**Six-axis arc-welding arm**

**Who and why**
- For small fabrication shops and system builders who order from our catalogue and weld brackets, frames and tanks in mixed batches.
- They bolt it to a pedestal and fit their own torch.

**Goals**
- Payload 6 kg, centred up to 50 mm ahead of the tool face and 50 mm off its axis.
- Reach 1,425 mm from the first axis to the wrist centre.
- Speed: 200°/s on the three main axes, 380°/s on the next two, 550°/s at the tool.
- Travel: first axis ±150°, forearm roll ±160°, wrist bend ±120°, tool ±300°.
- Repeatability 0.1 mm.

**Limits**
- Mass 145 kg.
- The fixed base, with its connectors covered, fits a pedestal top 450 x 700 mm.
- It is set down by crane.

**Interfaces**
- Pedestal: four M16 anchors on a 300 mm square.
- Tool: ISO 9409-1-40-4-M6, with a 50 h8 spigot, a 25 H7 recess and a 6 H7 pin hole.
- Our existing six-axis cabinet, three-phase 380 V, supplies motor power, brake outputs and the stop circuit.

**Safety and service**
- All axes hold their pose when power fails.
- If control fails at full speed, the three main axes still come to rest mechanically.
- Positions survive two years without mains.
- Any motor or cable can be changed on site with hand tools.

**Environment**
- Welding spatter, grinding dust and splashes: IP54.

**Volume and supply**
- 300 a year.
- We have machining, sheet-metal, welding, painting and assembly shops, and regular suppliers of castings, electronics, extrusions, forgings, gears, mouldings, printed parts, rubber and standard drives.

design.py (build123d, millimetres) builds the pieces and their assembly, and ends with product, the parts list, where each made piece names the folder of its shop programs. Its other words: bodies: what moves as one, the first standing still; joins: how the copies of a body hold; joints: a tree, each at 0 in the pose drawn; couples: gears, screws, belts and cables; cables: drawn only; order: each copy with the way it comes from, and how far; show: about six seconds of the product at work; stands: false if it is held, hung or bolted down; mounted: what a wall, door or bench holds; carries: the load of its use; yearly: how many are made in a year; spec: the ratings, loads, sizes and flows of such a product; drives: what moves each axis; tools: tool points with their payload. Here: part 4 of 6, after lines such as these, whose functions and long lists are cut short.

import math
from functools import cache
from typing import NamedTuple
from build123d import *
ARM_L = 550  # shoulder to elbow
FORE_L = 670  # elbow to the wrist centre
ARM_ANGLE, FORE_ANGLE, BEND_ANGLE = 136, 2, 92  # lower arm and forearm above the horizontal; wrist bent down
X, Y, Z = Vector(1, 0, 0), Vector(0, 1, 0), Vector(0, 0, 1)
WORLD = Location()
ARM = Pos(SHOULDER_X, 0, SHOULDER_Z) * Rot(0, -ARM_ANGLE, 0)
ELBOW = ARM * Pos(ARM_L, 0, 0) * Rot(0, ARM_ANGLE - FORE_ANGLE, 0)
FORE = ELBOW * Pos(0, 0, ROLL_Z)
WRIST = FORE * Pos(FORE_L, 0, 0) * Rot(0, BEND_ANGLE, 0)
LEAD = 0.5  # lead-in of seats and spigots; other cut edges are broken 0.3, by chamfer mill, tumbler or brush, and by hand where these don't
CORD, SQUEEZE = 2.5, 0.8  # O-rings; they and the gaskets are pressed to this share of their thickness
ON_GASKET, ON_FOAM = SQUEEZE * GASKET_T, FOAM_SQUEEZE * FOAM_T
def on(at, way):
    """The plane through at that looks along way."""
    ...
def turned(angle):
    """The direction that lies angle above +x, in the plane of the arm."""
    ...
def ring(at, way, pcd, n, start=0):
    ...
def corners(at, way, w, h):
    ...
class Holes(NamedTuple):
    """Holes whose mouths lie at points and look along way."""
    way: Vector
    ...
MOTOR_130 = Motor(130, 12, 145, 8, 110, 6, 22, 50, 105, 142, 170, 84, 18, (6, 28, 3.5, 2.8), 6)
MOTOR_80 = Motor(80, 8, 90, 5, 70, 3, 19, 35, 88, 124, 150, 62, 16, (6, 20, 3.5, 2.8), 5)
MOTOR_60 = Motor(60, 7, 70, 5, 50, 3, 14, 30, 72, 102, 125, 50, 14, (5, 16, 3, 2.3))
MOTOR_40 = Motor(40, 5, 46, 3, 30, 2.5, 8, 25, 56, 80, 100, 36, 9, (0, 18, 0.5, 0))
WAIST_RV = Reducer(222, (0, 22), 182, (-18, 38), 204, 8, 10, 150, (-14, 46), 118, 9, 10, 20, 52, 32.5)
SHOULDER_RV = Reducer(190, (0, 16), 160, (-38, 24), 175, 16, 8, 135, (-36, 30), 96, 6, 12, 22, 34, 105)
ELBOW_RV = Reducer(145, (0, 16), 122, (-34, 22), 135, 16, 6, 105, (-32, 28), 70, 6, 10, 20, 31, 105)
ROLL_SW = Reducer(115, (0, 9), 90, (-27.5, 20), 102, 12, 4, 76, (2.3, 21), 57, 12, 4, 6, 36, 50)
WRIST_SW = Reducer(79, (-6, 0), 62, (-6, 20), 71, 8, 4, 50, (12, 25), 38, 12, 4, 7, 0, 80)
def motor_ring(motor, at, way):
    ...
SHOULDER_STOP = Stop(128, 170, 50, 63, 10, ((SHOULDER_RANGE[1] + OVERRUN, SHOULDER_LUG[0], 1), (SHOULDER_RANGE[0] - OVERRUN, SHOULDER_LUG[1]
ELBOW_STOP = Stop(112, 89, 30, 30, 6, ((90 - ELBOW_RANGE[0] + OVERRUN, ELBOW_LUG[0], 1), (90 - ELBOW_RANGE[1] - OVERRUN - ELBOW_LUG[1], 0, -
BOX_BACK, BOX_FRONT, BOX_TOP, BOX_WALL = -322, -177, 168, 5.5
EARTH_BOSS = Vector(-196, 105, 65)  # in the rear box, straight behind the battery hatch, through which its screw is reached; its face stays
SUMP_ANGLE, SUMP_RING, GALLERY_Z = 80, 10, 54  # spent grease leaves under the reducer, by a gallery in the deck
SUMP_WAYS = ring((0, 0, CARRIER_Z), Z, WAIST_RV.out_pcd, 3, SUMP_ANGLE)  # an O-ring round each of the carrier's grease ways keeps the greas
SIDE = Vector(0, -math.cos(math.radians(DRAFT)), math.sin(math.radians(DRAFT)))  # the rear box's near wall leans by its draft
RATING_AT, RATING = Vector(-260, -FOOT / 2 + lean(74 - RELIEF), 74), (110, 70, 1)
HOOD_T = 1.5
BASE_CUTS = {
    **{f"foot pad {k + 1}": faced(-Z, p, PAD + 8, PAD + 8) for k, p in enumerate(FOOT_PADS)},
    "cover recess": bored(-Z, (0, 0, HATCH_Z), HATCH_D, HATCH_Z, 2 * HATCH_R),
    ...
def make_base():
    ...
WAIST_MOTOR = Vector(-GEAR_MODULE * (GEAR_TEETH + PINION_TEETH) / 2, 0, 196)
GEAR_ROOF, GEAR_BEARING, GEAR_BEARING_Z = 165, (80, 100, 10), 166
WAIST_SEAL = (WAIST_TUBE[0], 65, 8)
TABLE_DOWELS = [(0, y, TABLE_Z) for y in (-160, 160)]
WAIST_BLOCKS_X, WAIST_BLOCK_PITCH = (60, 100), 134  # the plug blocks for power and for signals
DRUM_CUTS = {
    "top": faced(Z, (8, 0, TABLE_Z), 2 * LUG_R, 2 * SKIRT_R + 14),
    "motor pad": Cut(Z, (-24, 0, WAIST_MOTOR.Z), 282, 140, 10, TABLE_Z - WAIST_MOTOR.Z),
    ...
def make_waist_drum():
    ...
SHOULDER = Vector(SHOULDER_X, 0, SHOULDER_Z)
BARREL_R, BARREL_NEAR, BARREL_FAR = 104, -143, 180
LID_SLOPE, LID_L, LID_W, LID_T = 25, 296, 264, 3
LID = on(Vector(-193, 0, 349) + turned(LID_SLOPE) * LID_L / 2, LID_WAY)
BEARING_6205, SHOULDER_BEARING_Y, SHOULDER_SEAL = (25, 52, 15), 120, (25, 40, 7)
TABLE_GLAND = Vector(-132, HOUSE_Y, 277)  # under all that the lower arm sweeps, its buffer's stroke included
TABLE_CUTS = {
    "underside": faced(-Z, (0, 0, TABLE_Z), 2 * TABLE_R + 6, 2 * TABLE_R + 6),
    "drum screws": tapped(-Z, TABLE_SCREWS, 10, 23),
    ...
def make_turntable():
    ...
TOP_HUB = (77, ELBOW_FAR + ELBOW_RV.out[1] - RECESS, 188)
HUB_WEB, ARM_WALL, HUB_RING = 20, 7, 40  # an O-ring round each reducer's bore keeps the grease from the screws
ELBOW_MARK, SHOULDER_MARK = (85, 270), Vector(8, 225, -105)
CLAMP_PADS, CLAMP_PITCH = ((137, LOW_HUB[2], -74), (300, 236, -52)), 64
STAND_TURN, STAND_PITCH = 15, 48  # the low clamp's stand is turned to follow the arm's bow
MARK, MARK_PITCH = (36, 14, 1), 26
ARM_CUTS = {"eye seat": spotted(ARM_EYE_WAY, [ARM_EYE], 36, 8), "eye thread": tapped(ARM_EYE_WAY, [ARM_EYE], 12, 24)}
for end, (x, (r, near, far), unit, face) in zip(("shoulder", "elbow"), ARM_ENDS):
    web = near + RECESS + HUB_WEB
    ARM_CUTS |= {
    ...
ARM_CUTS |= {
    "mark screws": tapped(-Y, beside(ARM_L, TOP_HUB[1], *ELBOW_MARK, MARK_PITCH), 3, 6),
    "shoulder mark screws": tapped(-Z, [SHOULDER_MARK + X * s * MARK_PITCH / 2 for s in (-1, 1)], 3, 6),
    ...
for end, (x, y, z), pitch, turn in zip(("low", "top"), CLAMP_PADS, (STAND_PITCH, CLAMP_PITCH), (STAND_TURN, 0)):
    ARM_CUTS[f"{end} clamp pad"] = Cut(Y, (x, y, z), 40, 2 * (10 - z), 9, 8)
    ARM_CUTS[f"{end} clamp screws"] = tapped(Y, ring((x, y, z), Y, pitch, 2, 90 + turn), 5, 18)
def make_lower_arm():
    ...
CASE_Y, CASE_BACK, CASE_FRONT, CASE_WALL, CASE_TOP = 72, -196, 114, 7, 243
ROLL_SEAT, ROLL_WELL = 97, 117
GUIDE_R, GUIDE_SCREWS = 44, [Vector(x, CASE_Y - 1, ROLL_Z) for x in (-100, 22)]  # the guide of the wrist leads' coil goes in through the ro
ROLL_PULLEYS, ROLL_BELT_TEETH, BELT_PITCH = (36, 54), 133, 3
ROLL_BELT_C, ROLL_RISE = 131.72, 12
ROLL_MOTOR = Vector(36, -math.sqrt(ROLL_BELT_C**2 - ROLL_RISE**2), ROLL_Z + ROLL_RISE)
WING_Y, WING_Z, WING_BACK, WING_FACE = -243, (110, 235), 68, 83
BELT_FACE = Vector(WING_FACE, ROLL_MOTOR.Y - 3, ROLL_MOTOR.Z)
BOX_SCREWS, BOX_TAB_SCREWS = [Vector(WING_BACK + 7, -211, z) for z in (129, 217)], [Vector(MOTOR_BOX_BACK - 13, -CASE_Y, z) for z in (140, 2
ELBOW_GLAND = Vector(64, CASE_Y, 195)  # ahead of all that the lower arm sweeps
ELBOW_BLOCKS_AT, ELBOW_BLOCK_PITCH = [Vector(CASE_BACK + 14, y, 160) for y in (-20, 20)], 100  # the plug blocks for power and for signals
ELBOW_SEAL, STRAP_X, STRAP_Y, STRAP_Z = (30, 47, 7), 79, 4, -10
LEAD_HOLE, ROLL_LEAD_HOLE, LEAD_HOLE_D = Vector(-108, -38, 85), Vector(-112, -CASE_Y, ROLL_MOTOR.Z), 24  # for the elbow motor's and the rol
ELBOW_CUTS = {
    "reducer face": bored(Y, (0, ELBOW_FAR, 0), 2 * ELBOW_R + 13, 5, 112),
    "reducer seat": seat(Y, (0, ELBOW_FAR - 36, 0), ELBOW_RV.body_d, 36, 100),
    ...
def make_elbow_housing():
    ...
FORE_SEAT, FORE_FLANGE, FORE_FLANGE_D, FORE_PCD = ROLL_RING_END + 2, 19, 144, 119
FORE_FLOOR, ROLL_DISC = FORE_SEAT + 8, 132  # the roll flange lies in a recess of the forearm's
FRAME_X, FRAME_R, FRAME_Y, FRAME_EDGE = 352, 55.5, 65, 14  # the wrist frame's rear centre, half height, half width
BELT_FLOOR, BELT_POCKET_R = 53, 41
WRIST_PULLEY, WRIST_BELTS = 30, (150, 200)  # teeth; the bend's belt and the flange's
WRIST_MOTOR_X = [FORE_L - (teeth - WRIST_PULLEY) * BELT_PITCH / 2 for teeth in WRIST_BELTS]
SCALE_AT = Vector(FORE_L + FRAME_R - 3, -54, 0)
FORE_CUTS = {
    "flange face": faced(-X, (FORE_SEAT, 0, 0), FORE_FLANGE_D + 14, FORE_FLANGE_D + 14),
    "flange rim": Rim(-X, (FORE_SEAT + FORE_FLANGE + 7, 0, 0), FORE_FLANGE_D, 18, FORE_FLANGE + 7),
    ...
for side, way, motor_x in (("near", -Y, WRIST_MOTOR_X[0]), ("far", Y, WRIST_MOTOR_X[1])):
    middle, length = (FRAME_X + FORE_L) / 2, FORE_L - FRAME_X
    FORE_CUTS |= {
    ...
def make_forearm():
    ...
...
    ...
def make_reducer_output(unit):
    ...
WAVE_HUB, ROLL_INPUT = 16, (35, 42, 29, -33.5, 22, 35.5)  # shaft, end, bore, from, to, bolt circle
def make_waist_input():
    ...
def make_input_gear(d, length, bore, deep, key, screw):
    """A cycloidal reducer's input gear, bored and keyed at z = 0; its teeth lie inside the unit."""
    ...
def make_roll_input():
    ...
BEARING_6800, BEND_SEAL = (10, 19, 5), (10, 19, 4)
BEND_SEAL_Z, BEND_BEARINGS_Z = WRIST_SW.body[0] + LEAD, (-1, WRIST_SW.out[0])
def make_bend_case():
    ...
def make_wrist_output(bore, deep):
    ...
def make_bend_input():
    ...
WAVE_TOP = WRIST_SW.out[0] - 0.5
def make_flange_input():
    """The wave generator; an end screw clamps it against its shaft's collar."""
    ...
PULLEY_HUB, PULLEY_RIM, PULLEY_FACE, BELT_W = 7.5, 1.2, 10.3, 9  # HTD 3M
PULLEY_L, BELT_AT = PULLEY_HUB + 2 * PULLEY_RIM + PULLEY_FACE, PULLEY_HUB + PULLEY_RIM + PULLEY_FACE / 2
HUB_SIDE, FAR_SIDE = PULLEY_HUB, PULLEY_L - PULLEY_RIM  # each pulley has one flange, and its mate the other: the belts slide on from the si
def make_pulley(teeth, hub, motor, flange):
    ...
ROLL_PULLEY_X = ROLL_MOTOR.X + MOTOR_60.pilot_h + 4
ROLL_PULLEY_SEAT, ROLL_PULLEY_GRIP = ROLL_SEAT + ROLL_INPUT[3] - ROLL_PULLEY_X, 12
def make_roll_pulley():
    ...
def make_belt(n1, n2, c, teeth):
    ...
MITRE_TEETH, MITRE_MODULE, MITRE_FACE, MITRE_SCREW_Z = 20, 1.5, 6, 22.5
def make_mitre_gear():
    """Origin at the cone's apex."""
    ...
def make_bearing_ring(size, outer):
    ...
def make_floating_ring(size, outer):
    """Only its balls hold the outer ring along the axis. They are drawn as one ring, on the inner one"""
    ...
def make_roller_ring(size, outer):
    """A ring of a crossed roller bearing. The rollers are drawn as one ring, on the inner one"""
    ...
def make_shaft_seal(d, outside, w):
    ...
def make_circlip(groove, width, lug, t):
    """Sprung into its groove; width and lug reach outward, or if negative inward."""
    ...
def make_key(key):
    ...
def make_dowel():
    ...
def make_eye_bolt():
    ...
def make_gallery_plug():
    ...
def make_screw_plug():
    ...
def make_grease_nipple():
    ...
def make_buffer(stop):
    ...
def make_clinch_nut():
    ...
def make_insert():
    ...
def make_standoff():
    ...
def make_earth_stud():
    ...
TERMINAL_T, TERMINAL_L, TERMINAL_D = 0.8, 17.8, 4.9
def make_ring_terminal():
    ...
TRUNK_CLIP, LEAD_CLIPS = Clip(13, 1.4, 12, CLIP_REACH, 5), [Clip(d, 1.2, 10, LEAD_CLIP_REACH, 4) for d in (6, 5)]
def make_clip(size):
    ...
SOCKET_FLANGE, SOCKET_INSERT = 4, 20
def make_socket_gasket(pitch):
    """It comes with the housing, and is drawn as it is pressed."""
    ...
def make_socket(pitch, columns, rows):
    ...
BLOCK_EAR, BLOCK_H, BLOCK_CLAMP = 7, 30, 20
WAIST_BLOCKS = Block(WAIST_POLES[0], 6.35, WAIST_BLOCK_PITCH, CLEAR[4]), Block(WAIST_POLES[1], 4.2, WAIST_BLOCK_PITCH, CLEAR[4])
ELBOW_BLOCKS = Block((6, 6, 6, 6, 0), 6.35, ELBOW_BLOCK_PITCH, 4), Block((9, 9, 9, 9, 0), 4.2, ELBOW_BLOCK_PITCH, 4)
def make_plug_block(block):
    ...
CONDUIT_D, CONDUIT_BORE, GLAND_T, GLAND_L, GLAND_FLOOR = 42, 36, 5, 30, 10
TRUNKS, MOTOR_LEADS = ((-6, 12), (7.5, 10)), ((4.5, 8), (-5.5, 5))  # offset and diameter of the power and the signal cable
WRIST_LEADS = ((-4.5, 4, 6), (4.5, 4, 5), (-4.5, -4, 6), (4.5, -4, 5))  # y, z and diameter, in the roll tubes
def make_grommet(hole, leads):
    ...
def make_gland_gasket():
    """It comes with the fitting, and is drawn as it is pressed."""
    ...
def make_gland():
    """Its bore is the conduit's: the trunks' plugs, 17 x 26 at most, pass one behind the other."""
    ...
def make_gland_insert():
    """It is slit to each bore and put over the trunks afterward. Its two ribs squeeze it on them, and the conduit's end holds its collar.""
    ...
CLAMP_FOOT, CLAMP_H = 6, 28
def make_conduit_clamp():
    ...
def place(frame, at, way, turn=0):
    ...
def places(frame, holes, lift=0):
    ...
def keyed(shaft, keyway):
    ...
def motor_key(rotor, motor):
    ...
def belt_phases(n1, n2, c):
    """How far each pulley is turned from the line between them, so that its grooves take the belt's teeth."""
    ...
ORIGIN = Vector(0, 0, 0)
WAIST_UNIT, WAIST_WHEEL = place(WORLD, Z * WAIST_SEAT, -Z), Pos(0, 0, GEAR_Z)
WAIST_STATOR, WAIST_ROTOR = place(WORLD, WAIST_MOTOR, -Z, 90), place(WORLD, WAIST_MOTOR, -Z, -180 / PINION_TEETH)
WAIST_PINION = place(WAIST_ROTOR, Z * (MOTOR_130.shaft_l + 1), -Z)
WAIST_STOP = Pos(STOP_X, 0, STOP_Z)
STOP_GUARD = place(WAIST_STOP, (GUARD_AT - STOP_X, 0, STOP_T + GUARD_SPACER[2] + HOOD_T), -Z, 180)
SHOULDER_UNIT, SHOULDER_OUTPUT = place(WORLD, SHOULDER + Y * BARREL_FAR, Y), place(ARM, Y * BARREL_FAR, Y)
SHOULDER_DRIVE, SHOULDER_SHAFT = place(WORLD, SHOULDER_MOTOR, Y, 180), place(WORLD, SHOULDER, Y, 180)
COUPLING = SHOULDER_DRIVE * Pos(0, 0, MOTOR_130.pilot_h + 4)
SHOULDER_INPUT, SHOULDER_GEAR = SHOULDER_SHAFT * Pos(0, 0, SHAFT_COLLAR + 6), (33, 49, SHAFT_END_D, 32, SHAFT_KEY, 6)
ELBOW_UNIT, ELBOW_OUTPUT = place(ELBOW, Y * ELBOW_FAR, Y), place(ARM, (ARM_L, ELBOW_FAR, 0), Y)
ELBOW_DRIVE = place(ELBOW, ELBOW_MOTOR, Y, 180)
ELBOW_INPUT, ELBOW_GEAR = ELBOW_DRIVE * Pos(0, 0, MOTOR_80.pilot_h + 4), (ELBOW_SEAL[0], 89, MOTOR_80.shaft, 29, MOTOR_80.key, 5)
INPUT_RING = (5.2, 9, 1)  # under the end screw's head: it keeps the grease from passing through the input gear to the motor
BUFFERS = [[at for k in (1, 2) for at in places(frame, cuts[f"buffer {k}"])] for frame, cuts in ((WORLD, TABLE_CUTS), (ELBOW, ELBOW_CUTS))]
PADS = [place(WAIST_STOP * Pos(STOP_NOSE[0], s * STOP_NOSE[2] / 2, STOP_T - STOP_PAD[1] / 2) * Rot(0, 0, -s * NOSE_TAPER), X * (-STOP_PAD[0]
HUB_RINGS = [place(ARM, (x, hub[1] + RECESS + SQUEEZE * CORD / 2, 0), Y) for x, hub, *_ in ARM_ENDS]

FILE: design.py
# The scales show roughly where an axis stands. It is zeroed with a gauge pin: in the slots across the seams of waist and roll, in the reamed holes of shoulder, elbow and bend,
# and by a plate on two pins at the flange.
MARKS = [place(ARM, Vector(ARM_L, TOP_HUB[1], 0) + turned(ELBOW_MARK[1]) * ELBOW_MARK[0], -Y, ELBOW_MARK[1] + 90), place(FORE, SCALE_AT, X, -90)]

ROLL_AXIS, ROLL_UNIT = place(FORE, ORIGIN, X), place(FORE, X * ROLL_SEAT, X)
ROLL_LEAN = math.degrees(math.atan2(ROLL_RISE, ROLL_MOTOR.Y))
ROLL_PHASES = [ROLL_LEAN + a for a in belt_phases(*ROLL_PULLEYS[::-1], ROLL_BELT_C)]
ROLL_WHEEL = place(FORE, X * ROLL_PULLEY_X, X, ROLL_PHASES[0])
ROLL_STATOR, ROLL_ROTOR = place(ELBOW, ROLL_MOTOR, X, 90), place(ELBOW, ROLL_MOTOR, X, ROLL_PHASES[1])
ROLL_PINION, ROLL_PINION_HUB = ROLL_ROTOR * Pos(0, 0, ROLL_PULLEY_X - ROLL_MOTOR.X), 26
ROLL_BOLTS = Holes(Z, motor_ring(MOTOR_60, Z * (ELBOW_CUTS["belt pocket"].at.X - ROLL_MOTOR.X), Z), MOTOR_60.screw, 0)
GUIDE_INSERTS = [place(ELBOW, (p.X, GUIDE_R, p.Z), Y) for p in GUIDE_SCREWS]
LEAD_ANGLES = (180, 90, 270, 0)  # where each wrist lead is clipped, from the far side upward
LEAD_CLIP_PLACES = [ROLL_AXIS * Rot(0, 0, angle) * Pos(COIL_R, 0, GUIDE_BACK) * Rot(0, 0, 180) for angle in LEAD_ANGLES]
LEAD_BOLTS = [at * Pos(LEAD_CLIP_REACH, 0, LEAD_CLIPS[0].legs) for at in LEAD_CLIP_PLACES]
ROLL_TUBES = [ROLL_AXIS, place(FORE, X * 2 * (ROLL_TOP + ROLL_TUBE[3]), -X)]  # back to back: the wrist's leads twist over their whole length
GROMMETS = [place(ELBOW, LEAD_HOLE, -Z), place(ELBOW, ROLL_LEAD_HOLE, -Y, 180), place(FORE, X * (2 * (ROLL_TOP + ROLL_TUBE[3]) - ROLL_TUBE[4]), X)]

CENTRE, SIDES = X * FORE_L, (-Y, Y)
WRIST_PHASES = [belt_phases(WRIST_PULLEY, WRIST_PULLEY, FORE_L - x) for x in WRIST_MOTOR_X]
WRIST_PLATES = [place(FORE, X * x + way * BELT_FLOOR, way) for x, way in zip(WRIST_MOTOR_X, SIDES)]
BEND_STATOR, FLANGE_STATOR = WRIST_PLATES[0] * Rot(0, 0, 90), WRIST_PLATES[1] * Rot(0, 0, -90)
BEND_ROTOR, FLANGE_ROTOR = (plate * Rot(0, 0, phases[0]) for plate, phases in zip(WRIST_PLATES, WRIST_PHASES))
WRIST_PULLEYS = [place(FORE, X * at + way * PULLEY_AT, way, phase) for x, way, phases in zip(WRIST_MOTOR_X, SIDES, WRIST_PHASES) for at, phase in zip((x, FORE_L), phases)]
BEND_UNIT, BEND_OUTPUT = place(FORE, CENTRE - Y * BELT_FLOOR, Y), place(WRIST, -Y * BELT_FLOOR, Y)
BEND_AXIS, CHEEK_AXIS, TOOL_AXIS = place(WRIST, ORIGIN, Y), place(FORE, CENTRE, Y), place(WRIST, ORIGIN, X)
MITRE_TURN = WRIST_PHASES[1][1] - BEND_ANGLE
MITRES = [BEND_AXIS * Rot(0, 0, MITRE_TURN), TOOL_AXIS * Rot(0, 0, 180 / MITRE_TEETH - MITRE_TURN)]
MITRE_BEARINGS = [axis * Pos(0, 0, z) for axis in (BEND_AXIS, TOOL_AXIS) for z in (MITRE_BACK, MITRE_COLLAR - BEARING_698[2])]
FLANGE_UNIT = TOOL_AXIS * Pos(0, 0, FLANGE_SEAT)
SIDE_COVERS = [place(FORE, CENTRE + way * (FRAME_Y + ON_GASKET), way) for way in SIDES]

REAR = Location(REAR_FACE.offset(ON_GASKET))
SOCKET_PLACES = [REAR * Pos(y, -SOCKET_Z, CONNECTOR_PLATE.t) for y, _ in SOCKETS]
BATTERY_HATCH = REAR * Pos(*BOARD_AT, CONNECTOR_PLATE.t + ON_GASKET)
BATTERY_BOARD = place(BATTERY_HATCH, Z * (BATTERY_COVER.t - STANDOFF), -Z)
EARTH_POINT = place(REAR, EARTH_STUD, -Z, 90)
BOND_POINT, OUTER_EARTH = place(WORLD, EARTH_BOSS, -X, 180), places(WORLD, BASE_CUTS["earth bolt"])[0]
EARTH_TERMINALS = [EARTH_POINT * Pos(0, 0, WASHERS[5][2]), EARTH_POINT * Pos(0, 0, WASHERS[5][2] + TERMINAL_T) * Rot(0, 0, -90), BOND_POINT * Pos(0, 0, SERRATED[5][2])]  # from the socket; both ends of the bond
CLIPS = [place(WORLD, (BOX_BACK - ON_GASKET + CLIP_OUT, s * SOCKET_Y, SHELF_Z), Z, -90 * s) for s in (-1, 1)]
TRUNK_POST = Pos(POST_TOE, 0, WAIST_MOTOR.Z)
POST_CLIP_PLACES = [place(TRUNK_POST * POST.frame(2), (POST_CLIPS, s * TRUNK_Y, BRACE_T), Z, 90 * s) for s in (-1, 1)]
CLIP_BOLTS, POST_BOLTS = ([at * Pos(CLIP_REACH, 0, TRUNK_CLIP.legs) for at in clips] for clips in (CLIPS, POST_CLIP_PLACES))
WAIST_BLOCK_PLACES, ELBOW_BLOCK_PLACES = [Pos(x, 0, WAIST_MOTOR.Z) for x in WAIST_BLOCKS_X], [Location(on(p, X)) for p in ELBOW_BLOCKS_AT]
GLANDS = [place(WORLD, TABLE_GLAND, Y), place(ELBOW, ELBOW_GLAND, Y)]
CLAMP_STAND = place(ARM, CLAMP_PADS[0], Y, 180 + STAND_TURN) * Pos(-STAND_TOE, 0, 0)
CLAMPS = [place(CLAMP_STAND * STAND.frame(2), (STAND_CLAMP, 0, BRACE_T), Z, 180), place(ARM, CLAMP_PADS[1], Y)]
STAND_BOLTS = [CLAMPS[0] * Pos(0, s * CLAMP_PITCH / 2, CLAMP_FOOT) for s in (-1, 1)]
EYES = [at * Rot(0, 0, turn) for at, turn in zip([*places(WORLD, TABLE_CUTS["eye threads"]), *places(ARM, ARM_CUTS["eye thread"])], (-5, 40, 35))]
NIPPLES = [*places(WORLD, DRUM_CUTS["grease inlet"]), *places(ARM, ARM_CUTS["shoulder grease inlet"]), *places(ARM, ARM_CUTS["elbow grease inlet"])]
PLUG_RING = (10.2, 14, 1)
PLUGS = [p for frame, cuts in ((WORLD, TABLE_CUTS), (ELBOW, ELBOW_CUTS)) for p in places(frame, cuts["grease outlet"])] + places(WRIST, WRIST_CUTS["grease plug"])


def set_screw(hub, way, z, tip, length):
    return [place(hub, way * (tip + length) + Z * z, way)]


# Each set of screws, washers or nuts: its size, the body that it belongs to
# All screws go in with thread-locker. Those of the reducers and the waist stop are class 12.9; in aluminium they are tightened only as class 8.8 (M4 to 2.8 N m, M6 to 9.5, M8 to 23, M10 to 46),
# which is under half of what strips the thread. The list has no word for these
SCREWS = {
    "Waist output screw": ("ISO4762 M10x30", "base", places(WORLD, BASE_CUTS["carrier screws"])),
    "Waist tube screw": ("ISO4762 M4x10", "base", places(WORLD, WAIST_TUBE_CUTS["screws"])),
    "Deck plug": ("ISO4026 M8x8", "base", places(WORLD, BASE_CUTS["clamping holes"])),
    "Bracket screw": ("ISO4762 M5x8", "base", [place(REAR, p - Z * HOOD_T, -Z) for p in BRACKET_SCREWS]),
    "Clip washer": ("ISO7089 M5", "base", CLIP_BOLTS),
    "Clip screw": ("ISO4762 M5x16", "base", [at * Pos(0, 0, WASHERS[5][2]) for at in CLIP_BOLTS]),
    "Clip nut": ("ISO7040 M5", "base", [place(at, Z * -(TRUNK_CLIP.legs + HOOD_T), -Z) for at in CLIP_BOLTS]),
    "Bottom cover screw": ("ISO7380 M5x10", "base", places(WORLD, BASE_CUTS["cover screws"], ON_FOAM + BOTTOM_COVER.t)),
    "Connector plate screw": ("ISO4762 M5x16", "base", places(WORLD, BASE_CUTS["plate screws"], ON_GASKET + CONNECTOR_PLATE.t)),
    "Earth screw": ("ISO4762 M6x20", "base", [OUTER_EARTH * Pos(0, 0, EARTH_SPACER[2] + SERRATED[6][2])]),
    "Earth washer": ("ISO7089 M5", "base", [EARTH_POINT]),
    "Earth nut": ("ISO7040 M5", "base", [EARTH_TERMINALS[1] * Pos(0, 0, TERMINAL_T)]),
    "Bond washer": ("ISO7089 M5", "base", [EARTH_TERMINALS[2] * Pos(0, 0, TERMINAL_T)]),
    "Bond screw": ("ISO4762 M5x10", "base", [EARTH_TERMINALS[2] * Pos(0, 0, TERMINAL_T + WASHERS[5][2])]),
    "Battery cover screw": ("ISO7380 M4x10", "base", places(REAR, CONNECTOR_CUTS["battery cover screws"], ON_GASKET + BATTERY_COVER.t)),
    "Socket screw": ("ISO4762 M4x10", "base", places(REAR, CONNECTOR_CUTS["socket screws"], SOCKET_FLANGE)),
    "Board screw": ("ISO4762 M3x8", "base", [BATTERY_BOARD * Pos(p) for p in corners(Z * BOARD[2], Z, *BOARD_PITCH)]),
    "Hood screw": ("ISO7380 M5x8", "base", places(WORLD, BASE_CUTS["hood screws"], HOOD_T)),
    "Rating plate screw": ("ISO7380 M3x6", "base", places(WORLD, BASE_CUTS["rating plate screws"], RATING[2])),
    "Waist stop screw": ("ISO4762 M12x35", "base", places(WAIST_STOP, STOP_CUTS["screws"])),
    "Guard screw": ("ISO7380 M5x30", "base", places(WAIST_STOP, STOP_CUTS["guard screws"], GUARD_SPACER[2] + HOOD_T)),
    "Waist case screw": ("ISO4762 M10x40", "turntable", places(WORLD, DRUM_CUTS["reducer screws"], WAIST_RV.flange[1])),
    "Waist gear screw": ("ISO4762 M5x16", "waist gear", places(WAIST_WHEEL, GEAR_CUTS["screws"])),
    "Pinion screw": ("ISO4762 M6x16", "waist rotor", places(WAIST_ROTOR, shaft_thread(MOTOR_130), 1 + WASHER_T)),
    "Waist motor screw": ("ISO4762 M8x25", "turntable", places(WORLD, DRUM_CUTS["motor screws"], MOTOR_130.flange)),
    "Waist block screw": ("ISO4762 M4x16", "turntable", places(WORLD, DRUM_CUTS["plug block screws"], BLOCK_EAR)),
    "Post screw": ("ISO4762 M5x12", "turntable", places(WORLD, DRUM_CUTS["post screws"], BRACE_T)),
    "Post clip washer": ("ISO7089 M5", "turntable", POST_BOLTS),
    "Post clip screw": ("ISO4762 M5x16", "turntable", [at * Pos(0, 0, WASHERS[5][2]) for at in POST_BOLTS]),
    "Post clip nut": ("ISO7040 M5", "turntable", [place(at, Z * -(TRUNK_CLIP.legs + BRACE_T), -Z) for at in POST_BOLTS]),
    "Turntable screw": ("ISO4762 M10x35", "turntable", places(WORLD, DRUM_CUTS["table screw seats"])),
    "Turntable lid screw": ("ISO7380 M6x16", "turntable", places(WORLD, TABLE_CUTS["lid screws"], ON_FOAM + LID_T)),
    "Near blanking screw": ("ISO4026 M8x8", "turntable", places(WORLD, TABLE_CUTS["bracket threads"], -1)),
    "Far blanking screw": ("ISO4026 M8x8", "turntable", places(WORLD, TABLE_CUTS["far bracket threads"], -1)),
    "Turntable gland screw": ("ISO4762 M5x12", "turntable", places(WORLD, TABLE_CUTS["gland screws"], GLAND_T)),
    "Shoulder motor screw": ("ISO4762 M8x25", "turntable", places(WORLD, TABLE_CUTS["motor screws"], MOTOR_130.flange)),
    "Shoulder cover washer": ("ISO7089 M5", "turntable", places(WORLD, TABLE_CUTS["cover screws"], ON_GASKET + SHELL)),
    "Shoulder cover screw": ("ISO4762 M5x12", "turntable", places(WORLD, TABLE_CUTS["cover screws"], ON_GASKET + SHELL + WASHERS[5][2])),
    "Shoulder case screw": ("ISO4762 M8x30", "turntable", places(WORLD, TABLE_CUTS["reducer screws"], SHOULDER_RV.flange[1])),
    "Coupling screw": ("ISO4026 M6x6", "shoulder rotor", places(COUPLING, COUPLING_CUTS["set screws"], -0.5)[:1]),
    "Coupling shaft screw": ("ISO4026 M6x6", "shoulder rotor", places(COUPLING, COUPLING_CUTS["set screws"], -0.5)[1:]),
    "Shoulder input screw": ("ISO4762 M6x30", "shoulder rotor", [SHOULDER_INPUT * Pos(0, 0, SHOULDER_GEAR[1])]),
    "Shoulder output washer": ("ISO7089 M12", "lower arm", places(ARM, ARM_CUTS["shoulder screw seats"])),
    "Shoulder output screw": ("ISO4762 M12x40", "lower arm", places(ARM, ARM_CUTS["shoulder screw seats"], WASHERS[12][2])),
    "Elbow output washer": ("ISO7089 M10", "lower arm", places(ARM, ARM_CUTS["elbow screw seats"])),
    "Elbow output screw": ("ISO4762 M10x35", "lower arm", places(ARM, ARM_CUTS["elbow screw seats"], WASHERS[10][2])),
    "Elbow mark screw": ("ISO7380 M3x6", "lower arm", places(ARM, ARM_CUTS["mark screws"], MARK[2])),
    "Shoulder mark screw": ("ISO7380 M3x6", "lower arm", places(ARM, ARM_CUTS["shoulder mark screws"], MARK[2])),
    "Clamp screw": ("ISO4762 M5x16", "lower arm", places(ARM, ARM_CUTS["top clamp screws"], CLAMP_FOOT)),
    "Stand screw": ("ISO4762 M5x12", "lower arm", places(ARM, ARM_CUTS["low clamp screws"], BRACE_T)),
    "Low clamp screw": ("ISO4762 M5x20", "lower arm", STAND_BOLTS),
    "Low clamp nut": ("ISO7040 M5", "lower arm", [place(at, Z * -(CLAMP_FOOT + BRACE_T), -Z) for at in STAND_BOLTS]),
    "Elbow case screw": ("ISO4762 M6x30", "elbow", places(ELBOW, ELBOW_CUTS["reducer screws"], ELBOW_RV.flange[1])),
    "Elbow motor screw": ("ISO4762 M5x20", "elbow", places(ELBOW, ELBOW_CUTS["motor screws"], MOTOR_80.flange)),
    "Elbow input screw": ("ISO4762 M5x70", "elbow rotor", [ELBOW_INPUT * Pos(0, 0, ELBOW_GEAR[1] + INPUT_RING[2])]),
    "Front strap washer": ("ISO7089 M5", "elbow", places(ELBOW, ELBOW_CUTS["front strap screw"], SHELL)),
    "Front strap screw": ("ISO4762 M5x12", "elbow", places(ELBOW, ELBOW_CUTS["front strap screw"], SHELL + WASHERS[5][2])),
    "Rear strap washer": ("ISO7089 M5", "elbow", places(ELBOW, ELBOW_CUTS["rear strap screw"], SHELL)),
    "Rear strap screw": ("ISO4762 M5x12", "elbow", places(ELBOW, ELBOW_CUTS["rear strap screw"], SHELL + WASHERS[5][2])),
    "Elbow gland screw": ("ISO4762 M5x12", "elbow", places(ELBOW, ELBOW_CUTS["gland screws"], GLAND_T)),
    "Elbow block screw": ("ISO4762 M4x16", "elbow", places(ELBOW, ELBOW_CUTS["plug block screws"])),
    "Guide screw": ("ISO4762 M5x35", "elbow", places(ELBOW, ELBOW_CUTS["guide screws"])),
    "Lead clip washer": ("ISO7089 M4", "elbow", LEAD_BOLTS),
    "Lead clip screw": ("ISO4762 M4x14", "elbow", [at * Pos(0, 0, WASHERS[4][2]) for at in LEAD_BOLTS]),
    "Lead clip nut": ("ISO10511 M4", "elbow", [place(at, Z * -(LEAD_CLIPS[0].legs + GUIDE_SPIDER), -Z) for at in LEAD_BOLTS]),
    "Roll ring screw": ("ISO4762 M4x20", "elbow", places(ROLL_AXIS, ROLL_RING_CUTS["screws"])),
    "Elbow lid screw": ("ISO7380 M5x12", "elbow", places(ELBOW, ELBOW_CUTS["lid screws"], ON_FOAM + LID_T)),
    "Roll case screw": ("ISO4762 M4x16", "elbow", places(ELBOW, ELBOW_CUTS["roll screws"], ROLL_SW.flange[1])),
    "Roll motor washer": ("ISO7089 M5", "elbow", places(ROLL_STATOR, ROLL_BOLTS)),
    "Roll motor screw": ("ISO4762 M5x25", "elbow", places(ROLL_STATOR, ROLL_BOLTS, WASHERS[5][2])),
    "Roll motor nut": ("ISO7040 M5", "elbow", places(ROLL_STATOR, motor_holes(MOTOR_60))),
    "Belt cover screw": ("ISO7380 M5x10", "elbow", places(ELBOW, ELBOW_CUTS["belt plate screws"], ON_FOAM + BELT_COVER.t)),
    "Box screw": ("ISO4762 M4x12", "elbow", places(ELBOW, ELBOW_CUTS["box screws"])),
    "Box foot screw": ("ISO4762 M5x8", "elbow", places(ELBOW, ELBOW_CUTS["box tab screws"], HOOD_T)),
    "Roll wheel screw": ("ISO4762 M3x16", "roll input", [place(ROLL_WHEEL, p, -Z) for p in ring(Z * (ROLL_PULLEY_SEAT - ROLL_PULLEY_GRIP), Z, ROLL_INPUT[5], 6)]),
    "Roll pulley screw": ("ISO4026 M4x5", "roll rotor", set_screw(ROLL_PINION, Y, PULLEY_HUB / 2, MOTOR_60.shaft / 2, 5)),
    "Roll output screw": ("ISO4762 M4x16", "forearm", places(ROLL_AXIS, ROLL_HUB_CUTS["output screws"])),
    "Roll hub screw": ("ISO4762 M5x16", "forearm", places(ROLL_AXIS, ROLL_FLANGE_CUTS["hub screws"])),
    "Roll tube screw": ("ISO4762 M3x12", "forearm", places(ROLL_AXIS, ROLL_TUBE_CUTS["screws"], ROLL_TUBE[3])),
    "Forearm screw": ("ISO4762 M6x20", "forearm", places(ROLL_AXIS, ROLL_FLANGE_CUTS["forearm screws"], FORE_SEAT + FORE_FLANGE - FORE_FLOOR)),
    "Bend case screw": ("ISO4762 M4x14", "forearm", places(FORE, FORE_CUTS["near cheek screws"], CHEEK_TOP - BELT_FLOOR)),
    "Bearing cap screw": ("ISO4762 M4x14", "forearm", places(CHEEK_AXIS, BEARING_CAP_CUTS["screws"])),
    "Bend motor screw": ("ISO4762 M3x8", "forearm", places(BEND_STATOR, motor_holes(MOTOR_40))),
    "Flange motor screw": ("ISO4762 M3x8", "forearm", places(FLANGE_STATOR, motor_holes(MOTOR_40))),
    "Near plate washer": ("ISO7089 M4", "forearm", places(FORE, FORE_CUTS["near plate screws"], WRIST_PLATE.t)),
    "Near plate screw": ("ISO4762 M4x10", "forearm", places(FORE, FORE_CUTS["near plate screws"], WRIST_PLATE.t + WASHERS[4][2])),
    "Far plate washer": ("ISO7089 M4", "forearm", places(FORE, FORE_CUTS["far plate screws"], WRIST_PLATE.t)),
    "Far plate screw": ("ISO4762 M4x10", "forearm", places(FORE, FORE_CUTS["far plate screws"], WRIST_PLATE.t + WASHERS[4][2])),
    "Near cover screw": ("ISO4762 M4x10", "forearm", places(SIDE_COVERS[0], COVER_CUTS["screws"])),
    "Far cover screw": ("ISO4762 M4x10", "forearm", places(SIDE_COVERS[1], COVER_CUTS["screws"])),
    "Bend mark screw": ("ISO7380 M3x6", "forearm", places(FORE, FORE_CUTS["scale screws"], MARK[2])),
    "Bend motor pulley screw": ("ISO4026 M4x5", "bend rotor", set_screw(WRIST_PULLEYS[0], X, PULLEY_HUB / 2, FLAT_X, 5)),
    "Bend input pulley screw": ("ISO4026 M4x5", "bend input", set_screw(WRIST_PULLEYS[1], X, PULLEY_HUB / 2, FLAT_X, 5)),
    "Flange motor pulley screw": ("ISO4026 M4x5", "flange rotor", set_screw(WRIST_PULLEYS[2], X, PULLEY_HUB / 2, FLAT_X, 5)),

    "Cross shaft pulley screw": ("ISO4026 M4x5", "cross shaft", set_screw(WRIST_PULLEYS[3], X, PULLEY_HUB / 2, FLAT_X, 5)),
    "Cross shaft gear screw": ("ISO4026 M4x5", "cross shaft", set_screw(MITRES[0], X, MITRE_SCREW_Z, FLAT_X, 5)),
    "Flange input gear screw": ("ISO4026 M4x5", "flange input", set_screw(MITRES[1], X, MITRE_SCREW_Z, FLAT_X, 5)),
    "Bend output screw": ("ISO4762 M4x12", "wrist", places(BEND_OUTPUT, output_threads(WRIST_SW), 7)),
    "Bend hub screw": ("ISO4762 M3x12", "wrist", places(BEND_AXIS, BEND_HUB_CUTS["screws"])),
    "Flange case screw": ("ISO4762 M4x20", "wrist", places(TOOL_AXIS, SLEEVE_CUTS["screws"], FLANGE_SEAT - SLEEVE_TOP)),
    "Flange input screw": ("ISO4762 M4x10", "flange input", [MITRES[1] * Pos(0, 0, FLANGE_SEAT + WAVE_TOP)]),
    "Flange cap screw": ("ISO4762 M4x20", "wrist", places(TOOL_AXIS, CAP_CUTS["screws"])),
    "Flange output screw": ("ISO4762 M4x12", "flange", places(TOOL_AXIS, TOOL_CUTS["output screws"])),
}
MOTOR_PARTS = {"stator": make_motor_stator, "rotor": make_motor_rotor, "brake": make_motor_brake, "encoder": make_motor_encoder}


def pilot_o_ring(unit):
    return make_o_ring(pilot_ring(unit), CORD)


def face_o_ring(unit):
    return make_o_ring(face_ring(unit), CORD)


def on_face(unit):
    return Pos(0, 0, unit.out[1] - 0.3 * CORD)


if __name__ == "__main__":
    screw = {name: [at * make_fastener(size) for at in spots] for name, (size, _, spots) in SCREWS.items()}
    large, medium, small, wrist = ({name: make(motor) for name, make in MOTOR_PARTS.items()} for motor in (MOTOR_130, MOTOR_80, MOTOR_60, MOTOR_40))
    pad, roll_tube, mark, mitre_shaft, side_cover, gasket, plate = make_stop_pad(), make_roll_tube(), make_zero_mark(), make_mitre_shaft(), make_side_cover(), make_cover_gasket(), make_motor_plate()
    pulley, wheel, mitre_gear = make_pulley(WRIST_PULLEY, 20, MOTOR_40, FAR_SIDE), make_pulley(WRIST_PULLEY, 20, MOTOR_40, HUB_SIDE), make_mitre_gear()
    assembly = Compound(children=[
        WORLD * make_base(),  # Base-1
        WORLD * make_waist_tube(),  # Waist tube-1
        Pos(0, 0, TUBE_RING_Z) * make_o_ring(TUBE_GROOVE[0], CORD),  # Waist tube ring-1
        WORLD * make_waist_liner(),  # Waist liner-1
        *[at * make_clip(TRUNK_CLIP) for at in CLIPS + POST_CLIP_PLACES],  # Trunk clip
        place(REAR, ORIGIN, -Z) * make_trunk_bracket(),  # Trunk bracket-1
        *[Pos(p - Z * SQUEEZE * CORD / 2) * make_o_ring(SUMP_RING, CORD) for p in SUMP_WAYS],  # Sump ring
        places(WORLD, BASE_CUTS["grease outlet"])[0] * make_gallery_plug(),  # Gallery plug-1
        Location(HATCH_FACE) * make_bottom_gasket(),  # Bottom gasket-1
        Location(HATCH_FACE.offset(ON_FOAM)) * make_bottom_cover(),  # Bottom cover-1
        Location(REAR_FACE) * make_plate_gasket(),  # Plate gasket-1
        REAR * make_connector_plate(),  # Connector plate-1
        SOCKET_PLACES[0] * make_socket(SOCKETS[0][1], 10, 4),  # Power socket-1
        SOCKET_PLACES[1] * make_socket(SOCKETS[1][1], 7, 6),  # Signal socket-1
        SOCKET_PLACES[0] * make_socket_gasket(SOCKETS[0][1]),  # Power socket gasket-1
        SOCKET_PLACES[1] * make_socket_gasket(SOCKETS[1][1]),  # Signal socket gasket-1
        EARTH_POINT * Pos(0, 0, -CONNECTOR_PLATE.t) * make_earth_stud(),  # Earth stud-1
        *[at * make_ring_terminal() for at in EARTH_TERMINALS],  # Earth terminal
        BOND_POINT * make_serrated_washer(*SERRATED[5]),  # Bond lock washer-1
        OUTER_EARTH * make_washer(*EARTH_SPACER),  # Earth spacer-1
        OUTER_EARTH * Pos(0, 0, EARTH_SPACER[2]) * make_serrated_washer(*SERRATED[6]),  # Earth lock washer-1
        BATTERY_HATCH * Pos(0, 0, -ON_GASKET) * make_battery_gasket(),  # Battery gasket-1
        BATTERY_HATCH * make_battery_cover(),  # Battery cover-1
        *[place(BATTERY_HATCH, p + Z * BATTERY_COVER.t, -Z) * make_standoff() for p in BOARD_POSTS],  # Standoff
        BATTERY_BOARD * make_battery_board(),  # Battery board-1
        place(WORLD, (BOX_BACK, 0, BOX_TOP + HOOD_T), -Z, 180) * make_connector_hood(),  # Connector hood-1
        place(WORLD, RATING_AT, SIDE) * make_rating_plate(),  # Rating plate-1
        WAIST_STOP * make_waist_stop(),  # Waist stop-1
        STOP_GUARD * make_stop_guard(),  # Stop guard-1
        *[at * make_washer(*GUARD_SPACER) for at in places(WAIST_STOP, STOP_CUTS["guard screws"])],  # Guard spacer
        *[at * pad for at in PADS],  # Stop pad
        WAIST_UNIT * make_reducer_case(WAIST_RV),  # Waist reducer case-1
        WAIST_UNIT * make_reducer_output(WAIST_RV),  # Waist reducer output-1
        WAIST_WHEEL * make_waist_input(),  # Waist reducer input-1
        WAIST_UNIT * Pos(0, 0, PILOT_RING_Z) * pilot_o_ring(WAIST_RV),  # Waist case ring-1
        WAIST_UNIT * on_face(WAIST_RV) * face_o_ring(WAIST_RV),  # Waist face ring-1
        WAIST_WHEEL * make_waist_gear(),  # Waist gear-1
        Pos(0, 0, GEAR_BEARING_Z) * make_floating_ring(GEAR_BEARING, True),  # Gear bearing outer ring-1
        Pos(0, 0, GEAR_BEARING_Z) * make_floating_ring(GEAR_BEARING, False),  # Gear bearing inner ring-1
        WORLD * make_waist_drum(),  # Waist drum-1
        place(WORLD, Z * (WAIST_MOTOR.Z - LEAD), -Z) * make_shaft_seal(*WAIST_SEAL),  # Waist seal-1
        WAIST_STATOR * Pos(0, 0, SQUEEZE * CORD / 2) * make_o_ring(MOTOR_130.pilot, CORD),  # Waist motor ring-1
        WAIST_STATOR * large["stator"],  # Waist stator-1
        WAIST_ROTOR * large["rotor"],  # Waist rotor-1
        WAIST_STATOR * large["brake"],  # Waist brake-1
        WAIST_STATOR * large["encoder"],  # Waist encoder-1
        motor_key(WAIST_ROTOR, MOTOR_130) * make_key(MOTOR_130.key),  # Long key-1
        WAIST_PINION * make_waist_pinion(),  # Waist pinion-1
        WAIST_PINION * Pos(0, 0, -WASHER_T) * make_pinion_washer(),  # Pinion washer-1
        WAIST_BLOCK_PLACES[0] * make_plug_block(WAIST_BLOCKS[0]),  # Waist plug block-1
        WAIST_BLOCK_PLACES[1] * make_plug_block(WAIST_BLOCKS[1]),  # Waist signal block-1
        TRUNK_POST * make_trunk_post(),  # Trunk post-1
        *[Pos(Vector(p) - Z * DRUM_CUTS["dowels"].depth) * make_dowel() for p in TABLE_DOWELS],  # Dowel
        WORLD * make_turntable(),  # Turntable-1
        Location(LID) * make_turntable_gasket(),  # Turntable gasket-1
        Location(LID.offset(ON_FOAM)) * make_turntable_lid(),  # Turntable lid-1
        SHOULDER_DRIVE * large["stator"],  # Shoulder stator-1
        SHOULDER_DRIVE * large["rotor"],  # Shoulder rotor-1
        SHOULDER_DRIVE * large["brake"],  # Shoulder brake-1
        SHOULDER_DRIVE * large["encoder"],  # Shoulder encoder-1
        motor_key(SHOULDER_DRIVE, MOTOR_130) * make_key(MOTOR_130.key),  # Long key-2
        COUPLING * make_shoulder_coupling(),  # Shoulder coupling-1
        SHOULDER_SHAFT * make_shoulder_shaft(),  # Shoulder shaft-1
        *[keyed(SHOULDER_SHAFT, SHAFT_CUTS[name]) * make_key(SHAFT_KEY) for name in ("coupling keyway", "reducer keyway")],  # Shaft key
        SHOULDER_SHAFT * Pos(0, 0, SHOULDER_BEARING_Y - 12) * make_shaft_seal(*SHOULDER_SEAL),  # Shoulder seal-1
        SHOULDER_SHAFT * Pos(0, 0, SHOULDER_BEARING_Y) * make_bearing_ring(BEARING_6205, True),  # Shaft bearing outer ring-1
        SHOULDER_SHAFT * Pos(0, 0, SHOULDER_BEARING_Y) * make_bearing_ring(BEARING_6205, False),  # Shaft bearing inner ring-1
        SHOULDER_SHAFT * Pos(0, 0, SHOULDER_BEARING_Y - 1.2) * make_circlip(SHAFT_GROOVE[0], 3, 4.4, 1.2),  # Shaft circlip-1
        SHOULDER_SHAFT * Pos(0, 0, SHAFT_COLLAR) * make_circlip(TABLE_CUTS["circlip groove"].w, -4.2, -6.7, 2),  # Bore circlip-1
        SHOULDER_UNIT * make_reducer_case(SHOULDER_RV),  # Shoulder reducer case-1
        SHOULDER_OUTPUT * make_reducer_output(SHOULDER_RV),  # Shoulder reducer output-1
        SHOULDER_INPUT * make_input_gear(*SHOULDER_GEAR),  # Shoulder reducer input-1
        SHOULDER_UNIT * Pos(0, 0, PILOT_RING_Z) * pilot_o_ring(SHOULDER_RV),  # Shoulder case ring-1
        SHOULDER_OUTPUT * on_face(SHOULDER_RV) * face_o_ring(SHOULDER_RV),  # Shoulder face ring-1
        place(WORLD, SHOULDER + Y * BARREL_NEAR, -Y) * make_motor_collar(),  # Motor collar-1
        place(WORLD, SHOULDER + Y * (BARREL_NEAR - ON_GASKET), -Y) * make_shoulder_cover(),  # Shoulder cover-1
        *[at * make_buffer(SHOULDER_STOP) for at in BUFFERS[0]],  # Shoulder buffer
        *[at * make_buffer(ELBOW_STOP) for at in BUFFERS[1]],  # Elbow buffer
        ARM * make_lower_arm(),  # Lower arm-1
        *[at * make_o_ring(HUB_RING, CORD) for at in HUB_RINGS],  # Hub ring
        *[at * mark for at in MARKS],  # Zero mark
        place(ARM, SHOULDER_MARK, -Z) * make_shoulder_pointer(),  # Shoulder pointer-1
        CLAMP_STAND * make_clamp_stand(),  # Clamp stand-1
        *[at * make_conduit_clamp() for at in CLAMPS],  # Conduit clamp
        *[at * make_gland() for at in GLANDS],  # Conduit gland
        *[at * make_gland_insert() for at in GLANDS],  # Gland insert
        *[at * make_gland_gasket() for at in GLANDS],  # Gland gasket
        *[at * make_eye_bolt() for at in EYES],  # Lifting eye
        *[at * make_grease_nipple() for at in NIPPLES],  # Grease nipple
        *[at * make_washer(*PLUG_RING) for at in PLUGS],  # Plug ring
        *[at * Pos(0, 0, PLUG_RING[2]) * make_screw_plug() for at in PLUGS],  # Grease plug
        ELBOW * make_elbow_housing(),  # Elbow housing-1
        ELBOW_UNIT * make_reducer_case(ELBOW_RV),  # Elbow reducer case-1
        ELBOW_OUTPUT * make_reducer_output(ELBOW_RV),  # Elbow reducer output-1
        ELBOW_INPUT * make_input_gear(*ELBOW_GEAR),  # Elbow reducer input-1
        ELBOW_INPUT * Pos(0, 0, ELBOW_GEAR[1]) * make_washer(*INPUT_RING),  # Elbow input ring-1
        ELBOW_UNIT * Pos(0, 0, PILOT_RING_Z) * pilot_o_ring(ELBOW_RV),  # Elbow case ring-1
        ELBOW_OUTPUT * on_face(ELBOW_RV) * face_o_ring(ELBOW_RV),  # Elbow face ring-1
        place(ELBOW, ELBOW_CUTS["seal seat"].at, Y) * make_shaft_seal(*ELBOW_SEAL),  # Elbow seal-1
        ELBOW_DRIVE * medium["stator"],  # Elbow stator-1
        ELBOW_DRIVE * medium["rotor"],  # Elbow rotor-1
        ELBOW_DRIVE * medium["brake"],  # Elbow brake-1
        ELBOW_DRIVE * medium["encoder"],  # Elbow encoder-1
        motor_key(ELBOW_DRIVE, MOTOR_80) * make_key(MOTOR_80.key),  # Elbow key-1
        place(ELBOW, Y * ELBOW_COVER_Y, -Y) * make_elbow_cover(),  # Elbow cover-1
        *[at * make_grommet(LEAD_HOLE_D, [(0, -y, d) for y, d in MOTOR_LEADS]) for at in GROMMETS[:2]],  # Lead grommet
        ELBOW * ELBOW_BLOCK_PLACES[0] * make_plug_block(ELBOW_BLOCKS[0]),  # Elbow plug block-1
        ELBOW * ELBOW_BLOCK_PLACES[1] * make_plug_block(ELBOW_BLOCKS[1]),  # Elbow signal block-1
        ELBOW * Location(CASE_LID_FACE) * make_elbow_gasket(),  # Elbow gasket-1
        ELBOW * Location(CASE_LID_FACE.offset(ON_FOAM)) * make_elbow_lid(),  # Elbow lid-1
        ROLL_AXIS * make_coil_guide(),  # Coil guide-1
        *[at * make_insert() for at in GUIDE_INSERTS],  # Guide insert
        *[at * make_clip(LEAD_CLIPS[0]) for at in LEAD_CLIP_PLACES[::2]],  # Power lead clip
        *[at * make_clip(LEAD_CLIPS[1]) for at in LEAD_CLIP_PLACES[1::2]],  # Signal lead clip
        ROLL_UNIT * make_reducer_case(ROLL_SW),  # Roll reducer case-1
        ROLL_UNIT * make_reducer_output(ROLL_SW),  # Roll reducer output-1
        ROLL_UNIT * Rot(0, 0, ROLL_PHASES[0]) * make_roll_input(),  # Roll reducer input-1
        ROLL_WHEEL * make_roll_pulley(),  # Roll wheel-1
        ROLL_STATOR * small["stator"],  # Roll stator-1
        ROLL_ROTOR * small["rotor"],  # Roll rotor-1
        ROLL_STATOR * small["brake"],  # Roll brake-1
        ROLL_STATOR * small["encoder"],  # Roll encoder-1
        motor_key(ROLL_ROTOR, MOTOR_60) * make_key(MOTOR_60.key),  # Roll key-1
        ROLL_PINION * make_pulley(ROLL_PULLEYS[0], ROLL_PINION_HUB, MOTOR_60, HUB_SIDE),  # Roll pulley-1
        place(FORE, X * (ROLL_PULLEY_X + BELT_AT), X, ROLL_LEAN) * make_belt(*ROLL_PULLEYS[::-1], ROLL_BELT_C, ROLL_BELT_TEETH),  # Roll belt-1
        place(ELBOW, BELT_FACE, X) * make_belt_gasket(),  # Belt gasket-1
        place(ELBOW, BELT_FACE + X * ON_FOAM, X) * make_belt_cover(),  # Belt cover-1
        ELBOW * Location(MOTOR_BOX_FACE) * make_motor_box(),  # Motor box-1
        place(ELBOW * Location(MOTOR_BOX_FACE), Y * (MOTOR_BOX_H + KNEE), -Y) * make_motor_box_floor(),  # Motor box floor-1
        *[place(ELBOW, (WING_BACK - HOOD_T, p.Y, p.Z), -X) * make_clinch_nut() for p in BOX_SCREWS],  # Clinch nut
        ROLL_AXIS * make_roll_spacer(),  # Roll spacer-1
        ROLL_AXIS * make_roll_hub(),  # Roll hub-1
        ROLL_AXIS * Pos(0, 0, CASE_FRONT) * make_roller_ring(ROLL_BEARING, True),  # Roll bearing outer ring-1
        ROLL_AXIS * Pos(0, 0, CASE_FRONT) * make_roller_ring(ROLL_BEARING, False),  # Roll bearing inner ring-1
        ROLL_AXIS * make_roll_ring(),  # Roll ring-1
        ROLL_AXIS * make_roll_flange(),  # Roll flange-1
        *[at * roll_tube for at in ROLL_TUBES],  # Roll tube
        GROMMETS[2] * make_grommet(ROLL_TUBE[1], WRIST_LEADS),  # Roll grommet-1
        FORE * make_forearm(),  # Forearm-1
        *[at * Pos(0, 0, -ON_GASKET) * gasket for at in SIDE_COVERS],  # Cover gasket
        *[at * side_cover for at in SIDE_COVERS],  # Side cover
        *[at * plate for at in WRIST_PLATES],  # Motor plate
        BEND_STATOR * wrist["stator"],  # Bend stator-1
        BEND_ROTOR * wrist["rotor"],  # Bend rotor-1
        BEND_STATOR * wrist["brake"],  # Bend brake-1
        BEND_STATOR * wrist["encoder"],  # Bend encoder-1
        FLANGE_STATOR * wrist["stator"],  # Flange stator-1
        FLANGE_ROTOR * wrist["rotor"],  # Flange rotor-1
        FLANGE_STATOR * wrist["brake"],  # Flange brake-1
        FLANGE_STATOR * wrist["encoder"],  # Flange encoder-1
        *[at * pulley for at in WRIST_PULLEYS[::2]],  # Wrist pulley
        *[at * wheel for at in WRIST_PULLEYS[1::2]],  # Wrist wheel
        WRIST_PLATES[0] * Pos(0, 0, PULLEY_AT - BELT_FLOOR + BELT_AT) * make_belt(WRIST_PULLEY, WRIST_PULLEY, FORE_L - WRIST_MOTOR_X[0], WRIST_BELTS[0]),  # Bend belt-1
        WRIST_PLATES[1] * Pos(0, 0, PULLEY_AT - BELT_FLOOR + BELT_AT) * make_belt(WRIST_PULLEY, WRIST_PULLEY, FORE_L - WRIST_MOTOR_X[1], WRIST_BELTS[1]),  # Flange belt-1
        BEND_UNIT * make_bend_case(),  # Bend reducer case-1
        BEND_OUTPUT * make_wrist_output(BEARING_6800[1], BEARING_6800[2] + END_PLAY),  # Bend reducer output-1
        BEND_UNIT * Rot(0, 0, -WRIST_PHASES[0][1]) * make_bend_input(),  # Bend reducer input-1
        *[BEND_UNIT * Pos(0, 0, z) * make_bearing_ring(BEARING_6800, True) for z in BEND_BEARINGS_Z],  # Bend bearing outer ring
        *[BEND_UNIT * Pos(0, 0, z) * make_bearing_ring(BEARING_6800, False) for z in BEND_BEARINGS_Z],  # Bend bearing inner ring
        BEND_UNIT * Pos(0, 0, BEND_SEAL_Z) * make_shaft_seal(*BEND_SEAL),  # Bend seal-1
        CHEEK_AXIS * make_bearing_cap(),  # Bearing cap-1
        CHEEK_AXIS * Pos(0, 0, CHEEK_BEARING) * make_bearing_ring(BEARING_6806, True),  # Cheek bearing outer ring-1
        BEND_AXIS * Pos(0, 0, CHEEK_BEARING) * make_bearing_ring(BEARING_6806, False),  # Cheek bearing inner ring-1
        WRIST * make_wrist_body(),  # Wrist body-1
        BEND_AXIS * make_bend_hub(),  # Bend hub-1
        place(BEND_AXIS, Z * MITRE_SEAL_Z, -Z) * make_shaft_seal(*MITRE_SEAL),  # Mitre seal-1
        TOOL_AXIS * make_bearing_sleeve(),  # Bearing sleeve-1

        *[at * make_bearing_ring(BEARING_698, True) for at in MITRE_BEARINGS],  # Mitre bearing outer ring
        *[at * make_bearing_ring(BEARING_698, False) for at in MITRE_BEARINGS],  # Mitre bearing inner ring
        *[at * mitre_shaft for at in MITRES],  # Mitre shaft
        *[at * mitre_gear for at in MITRES],  # Mitre gear
        FLANGE_UNIT * make_reducer_case(WRIST_SW),  # Flange reducer case-1
        FLANGE_UNIT * make_wrist_output(10, WRIST_SW.out[1]),  # Flange reducer output-1
        MITRES[1] * Pos(0, 0, FLANGE_SEAT) * make_flange_input(),  # Flange reducer input-1
        TOOL_AXIS * make_tool_flange(),  # Tool flange-1
        TOOL_AXIS * make_flange_cap(),  # Flange cap-1
        place(TOOL_AXIS, Z * (CAP_END - 2), -Z) * make_shaft_seal(*TOOL_SEAL),  # Flange seal-1
        *[copy for copy in screw["Waist output screw"]],  # Waist output screw
        *[copy for copy in screw["Waist tube screw"]],  # Waist tube screw
        *[copy for copy in screw["Deck plug"]],  # Deck plug
        *[copy for copy in screw["Bracket screw"]],  # Bracket screw
        *[copy for copy in screw["Clip washer"]],  # Clip washer
        *[copy for copy in screw["Clip screw"]],  # Clip screw
        *[copy for copy in screw["Clip nut"]],  # Clip nut
        *[copy for copy in screw["Bottom cover screw"]],  # Bottom cover screw
        *[copy for copy in screw["Connector plate screw"]],  # Connector plate screw
        *[copy for copy in screw["Earth screw"]],  # Earth screw
        *[copy for copy in screw["Earth washer"]],  # Earth washer
        *[copy for copy in screw["Earth nut"]],  # Earth nut
        *[copy for copy in screw["Bond washer"]],  # Bond washer
        *[copy for copy in screw["Bond screw"]],  # Bond screw
        *[copy for copy in screw["Battery cover screw"]],  # Battery cover screw
        *[copy for copy in screw["Socket screw"]],  # Socket screw
        *[copy for copy in screw["Board screw"]],  # Board screw
        *[copy for copy in screw["Hood screw"]],  # Hood screw
        *[copy for copy in screw["Rating plate screw"]],  # Rating plate screw
        *[copy for copy in screw["Waist stop screw"]],  # Waist stop screw
        *[copy for copy in screw["Guard screw"]],  # Guard screw
        *[copy for copy in screw["Waist case screw"]],  # Waist case screw
        *[copy for copy in screw["Waist gear screw"]],  # Waist gear screw
        *[copy for copy in screw["Pinion screw"]],  # Pinion screw
        *[copy for copy in screw["Waist motor screw"]],  # Waist motor screw
        *[copy for copy in screw["Waist block screw"]],  # Waist block screw
        *[copy for copy in screw["Post screw"]],  # Post screw
        *[copy for copy in screw["Post clip washer"]],  # Post clip washer
        *[copy for copy in screw["Post clip screw"]],  # Post clip screw
        *[copy for copy in screw["Post clip nut"]],  # Post clip nut
        *[copy for copy in screw["Turntable screw"]],  # Turntable screw
        *[copy for copy in screw["Turntable lid screw"]],  # Turntable lid screw
        *[copy for copy in screw["Near blanking screw"]],  # Near blanking screw
        *[copy for copy in screw["Far blanking screw"]],  # Far blanking screw
        *[copy for copy in screw["Turntable gland screw"]],  # Turntable gland screw
        *[copy for copy in screw["Shoulder motor screw"]],  # Shoulder motor screw
        *[copy for copy in screw["Shoulder cover washer"]],  # Shoulder cover washer
        *[copy for copy in screw["Shoulder cover screw"]],  # Shoulder cover screw
        *[copy for copy in screw["Shoulder case screw"]],  # Shoulder case screw
        *[copy for copy in screw["Coupling screw"]],  # Coupling screw
        *[copy for copy in screw["Coupling shaft screw"]],  # Coupling shaft screw
        *[copy for copy in screw["Shoulder input screw"]],  # Shoulder input screw
        *[copy for copy in screw["Shoulder output washer"]],  # Shoulder output washer
        *[copy for copy in screw["Shoulder output screw"]],  # Shoulder output screw
        *[copy for copy in screw["Elbow output washer"]],  # Elbow output washer
        *[copy for copy in screw["Elbow output screw"]],  # Elbow output screw
        *[copy for copy in screw["Elbow mark screw"]],  # Elbow mark screw
        *[copy for copy in screw["Shoulder mark screw"]],  # Shoulder mark screw
        *[copy for copy in screw["Clamp screw"]],  # Clamp screw
        *[copy for copy in screw["Stand screw"]],  # Stand screw
        *[copy for copy in screw["Low clamp screw"]],  # Low clamp screw
        *[copy for copy in screw["Low clamp nut"]],  # Low clamp nut
        *[copy for copy in screw["Elbow case screw"]],  # Elbow case screw
        *[copy for copy in screw["Elbow motor screw"]],  # Elbow motor screw
        *[copy for copy in screw["Elbow input screw"]],  # Elbow input screw
        *[copy for copy in screw["Front strap washer"]],  # Front strap washer
        *[copy for copy in screw["Front strap screw"]],  # Front strap screw
        *[copy for copy in screw["Rear strap washer"]],  # Rear strap washer
        *[copy for copy in screw["Rear strap screw"]],  # Rear strap screw
        *[copy for copy in screw["Elbow gland screw"]],  # Elbow gland screw
        *[copy for copy in screw["Elbow block screw"]],  # Elbow block screw
        *[copy for copy in screw["Guide screw"]],  # Guide screw
        *[copy for copy in screw["Lead clip washer"]],  # Lead clip washer
        *[copy for copy in screw["Lead clip screw"]],  # Lead clip screw
        *[copy for copy in screw["Lead clip nut"]],  # Lead clip nut
        *[copy for copy in screw["Roll ring screw"]],  # Roll ring screw
        *[copy for copy in screw["Elbow lid screw"]],  # Elbow lid screw
        *[copy for copy in screw["Roll case screw"]],  # Roll case screw
        *[copy for copy in screw["Roll motor washer"]],  # Roll motor washer
        *[copy for copy in screw["Roll motor screw"]],  # Roll motor screw
        *[copy for copy in screw["Roll motor nut"]],  # Roll motor nut
        *[copy for copy in screw["Belt cover screw"]],  # Belt cover screw
        *[copy for copy in screw["Box screw"]],  # Box screw
        *[copy for copy in screw["Box foot screw"]],  # Box foot screw
        *[copy for copy in screw["Roll wheel screw"]],  # Roll wheel screw
        *[copy for copy in screw["Roll pulley screw"]],  # Roll pulley screw
        *[copy for copy in screw["Roll output screw"]],  # Roll output screw
        *[copy for copy in screw["Roll hub screw"]],  # Roll hub screw
        *[copy for copy in screw["Roll tube screw"]],  # Roll tube screw
        *[copy for copy in screw["Forearm screw"]],  # Forearm screw
        *[copy for copy in screw["Bend case screw"]],  # Bend case screw
        *[copy for copy in screw["Bearing cap screw"]],  # Bearing cap screw
        *[copy for copy in screw["Bend motor screw"]],  # Bend motor screw
        *[copy for copy in screw["Flange motor screw"]],  # Flange motor screw
        *[copy for copy in screw["Near plate washer"]],  # Near plate washer
        *[copy for copy in screw["Near plate screw"]],  # Near plate screw
        *[copy for copy in screw["Far plate washer"]],  # Far plate washer
        *[copy for copy in screw["Far plate screw"]],  # Far plate screw
        *[copy for copy in screw["Near cover screw"]],  # Near cover screw
        *[copy for copy in screw["Far cover screw"]],  # Far cover screw
        *[copy for copy in screw["Bend mark screw"]],  # Bend mark screw
        *[copy for copy in screw["Bend motor pulley screw"]],  # Bend motor pulley screw
        *[copy for copy in screw["Bend input pulley screw"]],  # Bend input pulley screw
        *[copy for copy in screw["Flange motor pulley screw"]],  # Flange motor pulley screw
        *[copy for copy in screw["Cross shaft pulley screw"]],  # Cross shaft pulley screw
        *[copy for copy in screw["Cross shaft gear screw"]],  # Cross shaft gear screw
        *[copy for copy in screw["Flange input gear screw"]],  # Flange input gear screw
        *[copy for copy in screw["Bend output screw"]],  # Bend output screw
        *[copy for copy in screw["Bend hub screw"]],  # Bend hub screw
        *[copy for copy in screw["Flange case screw"]],  # Flange case screw
        *[copy for copy in screw["Flange input screw"]],  # Flange input screw
        *[copy for copy in screw["Flange cap screw"]],  # Flange cap screw
        *[copy for copy in screw["Flange output screw"]],  # Flange output screw
    ])


# ---------------------------------------------------------------- the product
WHITE, BLACK, DARK = "#f2f2f0 paint", "#1b1c1e paint", "blackened steel"
IRON, CAST_ALUMINIUM, ALUMINIUM, SHEET_STEEL, SHEET_ALUMINIUM = "ductile iron", "aluminium A356", "aluminium 6061-T6", "steel DC01", "aluminium 5052-H32"
GEAR_STEEL = "alloy steel 42CrMo4"  # bought quenched and tempered to 30 HRC, so the teeth stay as they are hobbed; their flanks bear 570 MPa at peak torque
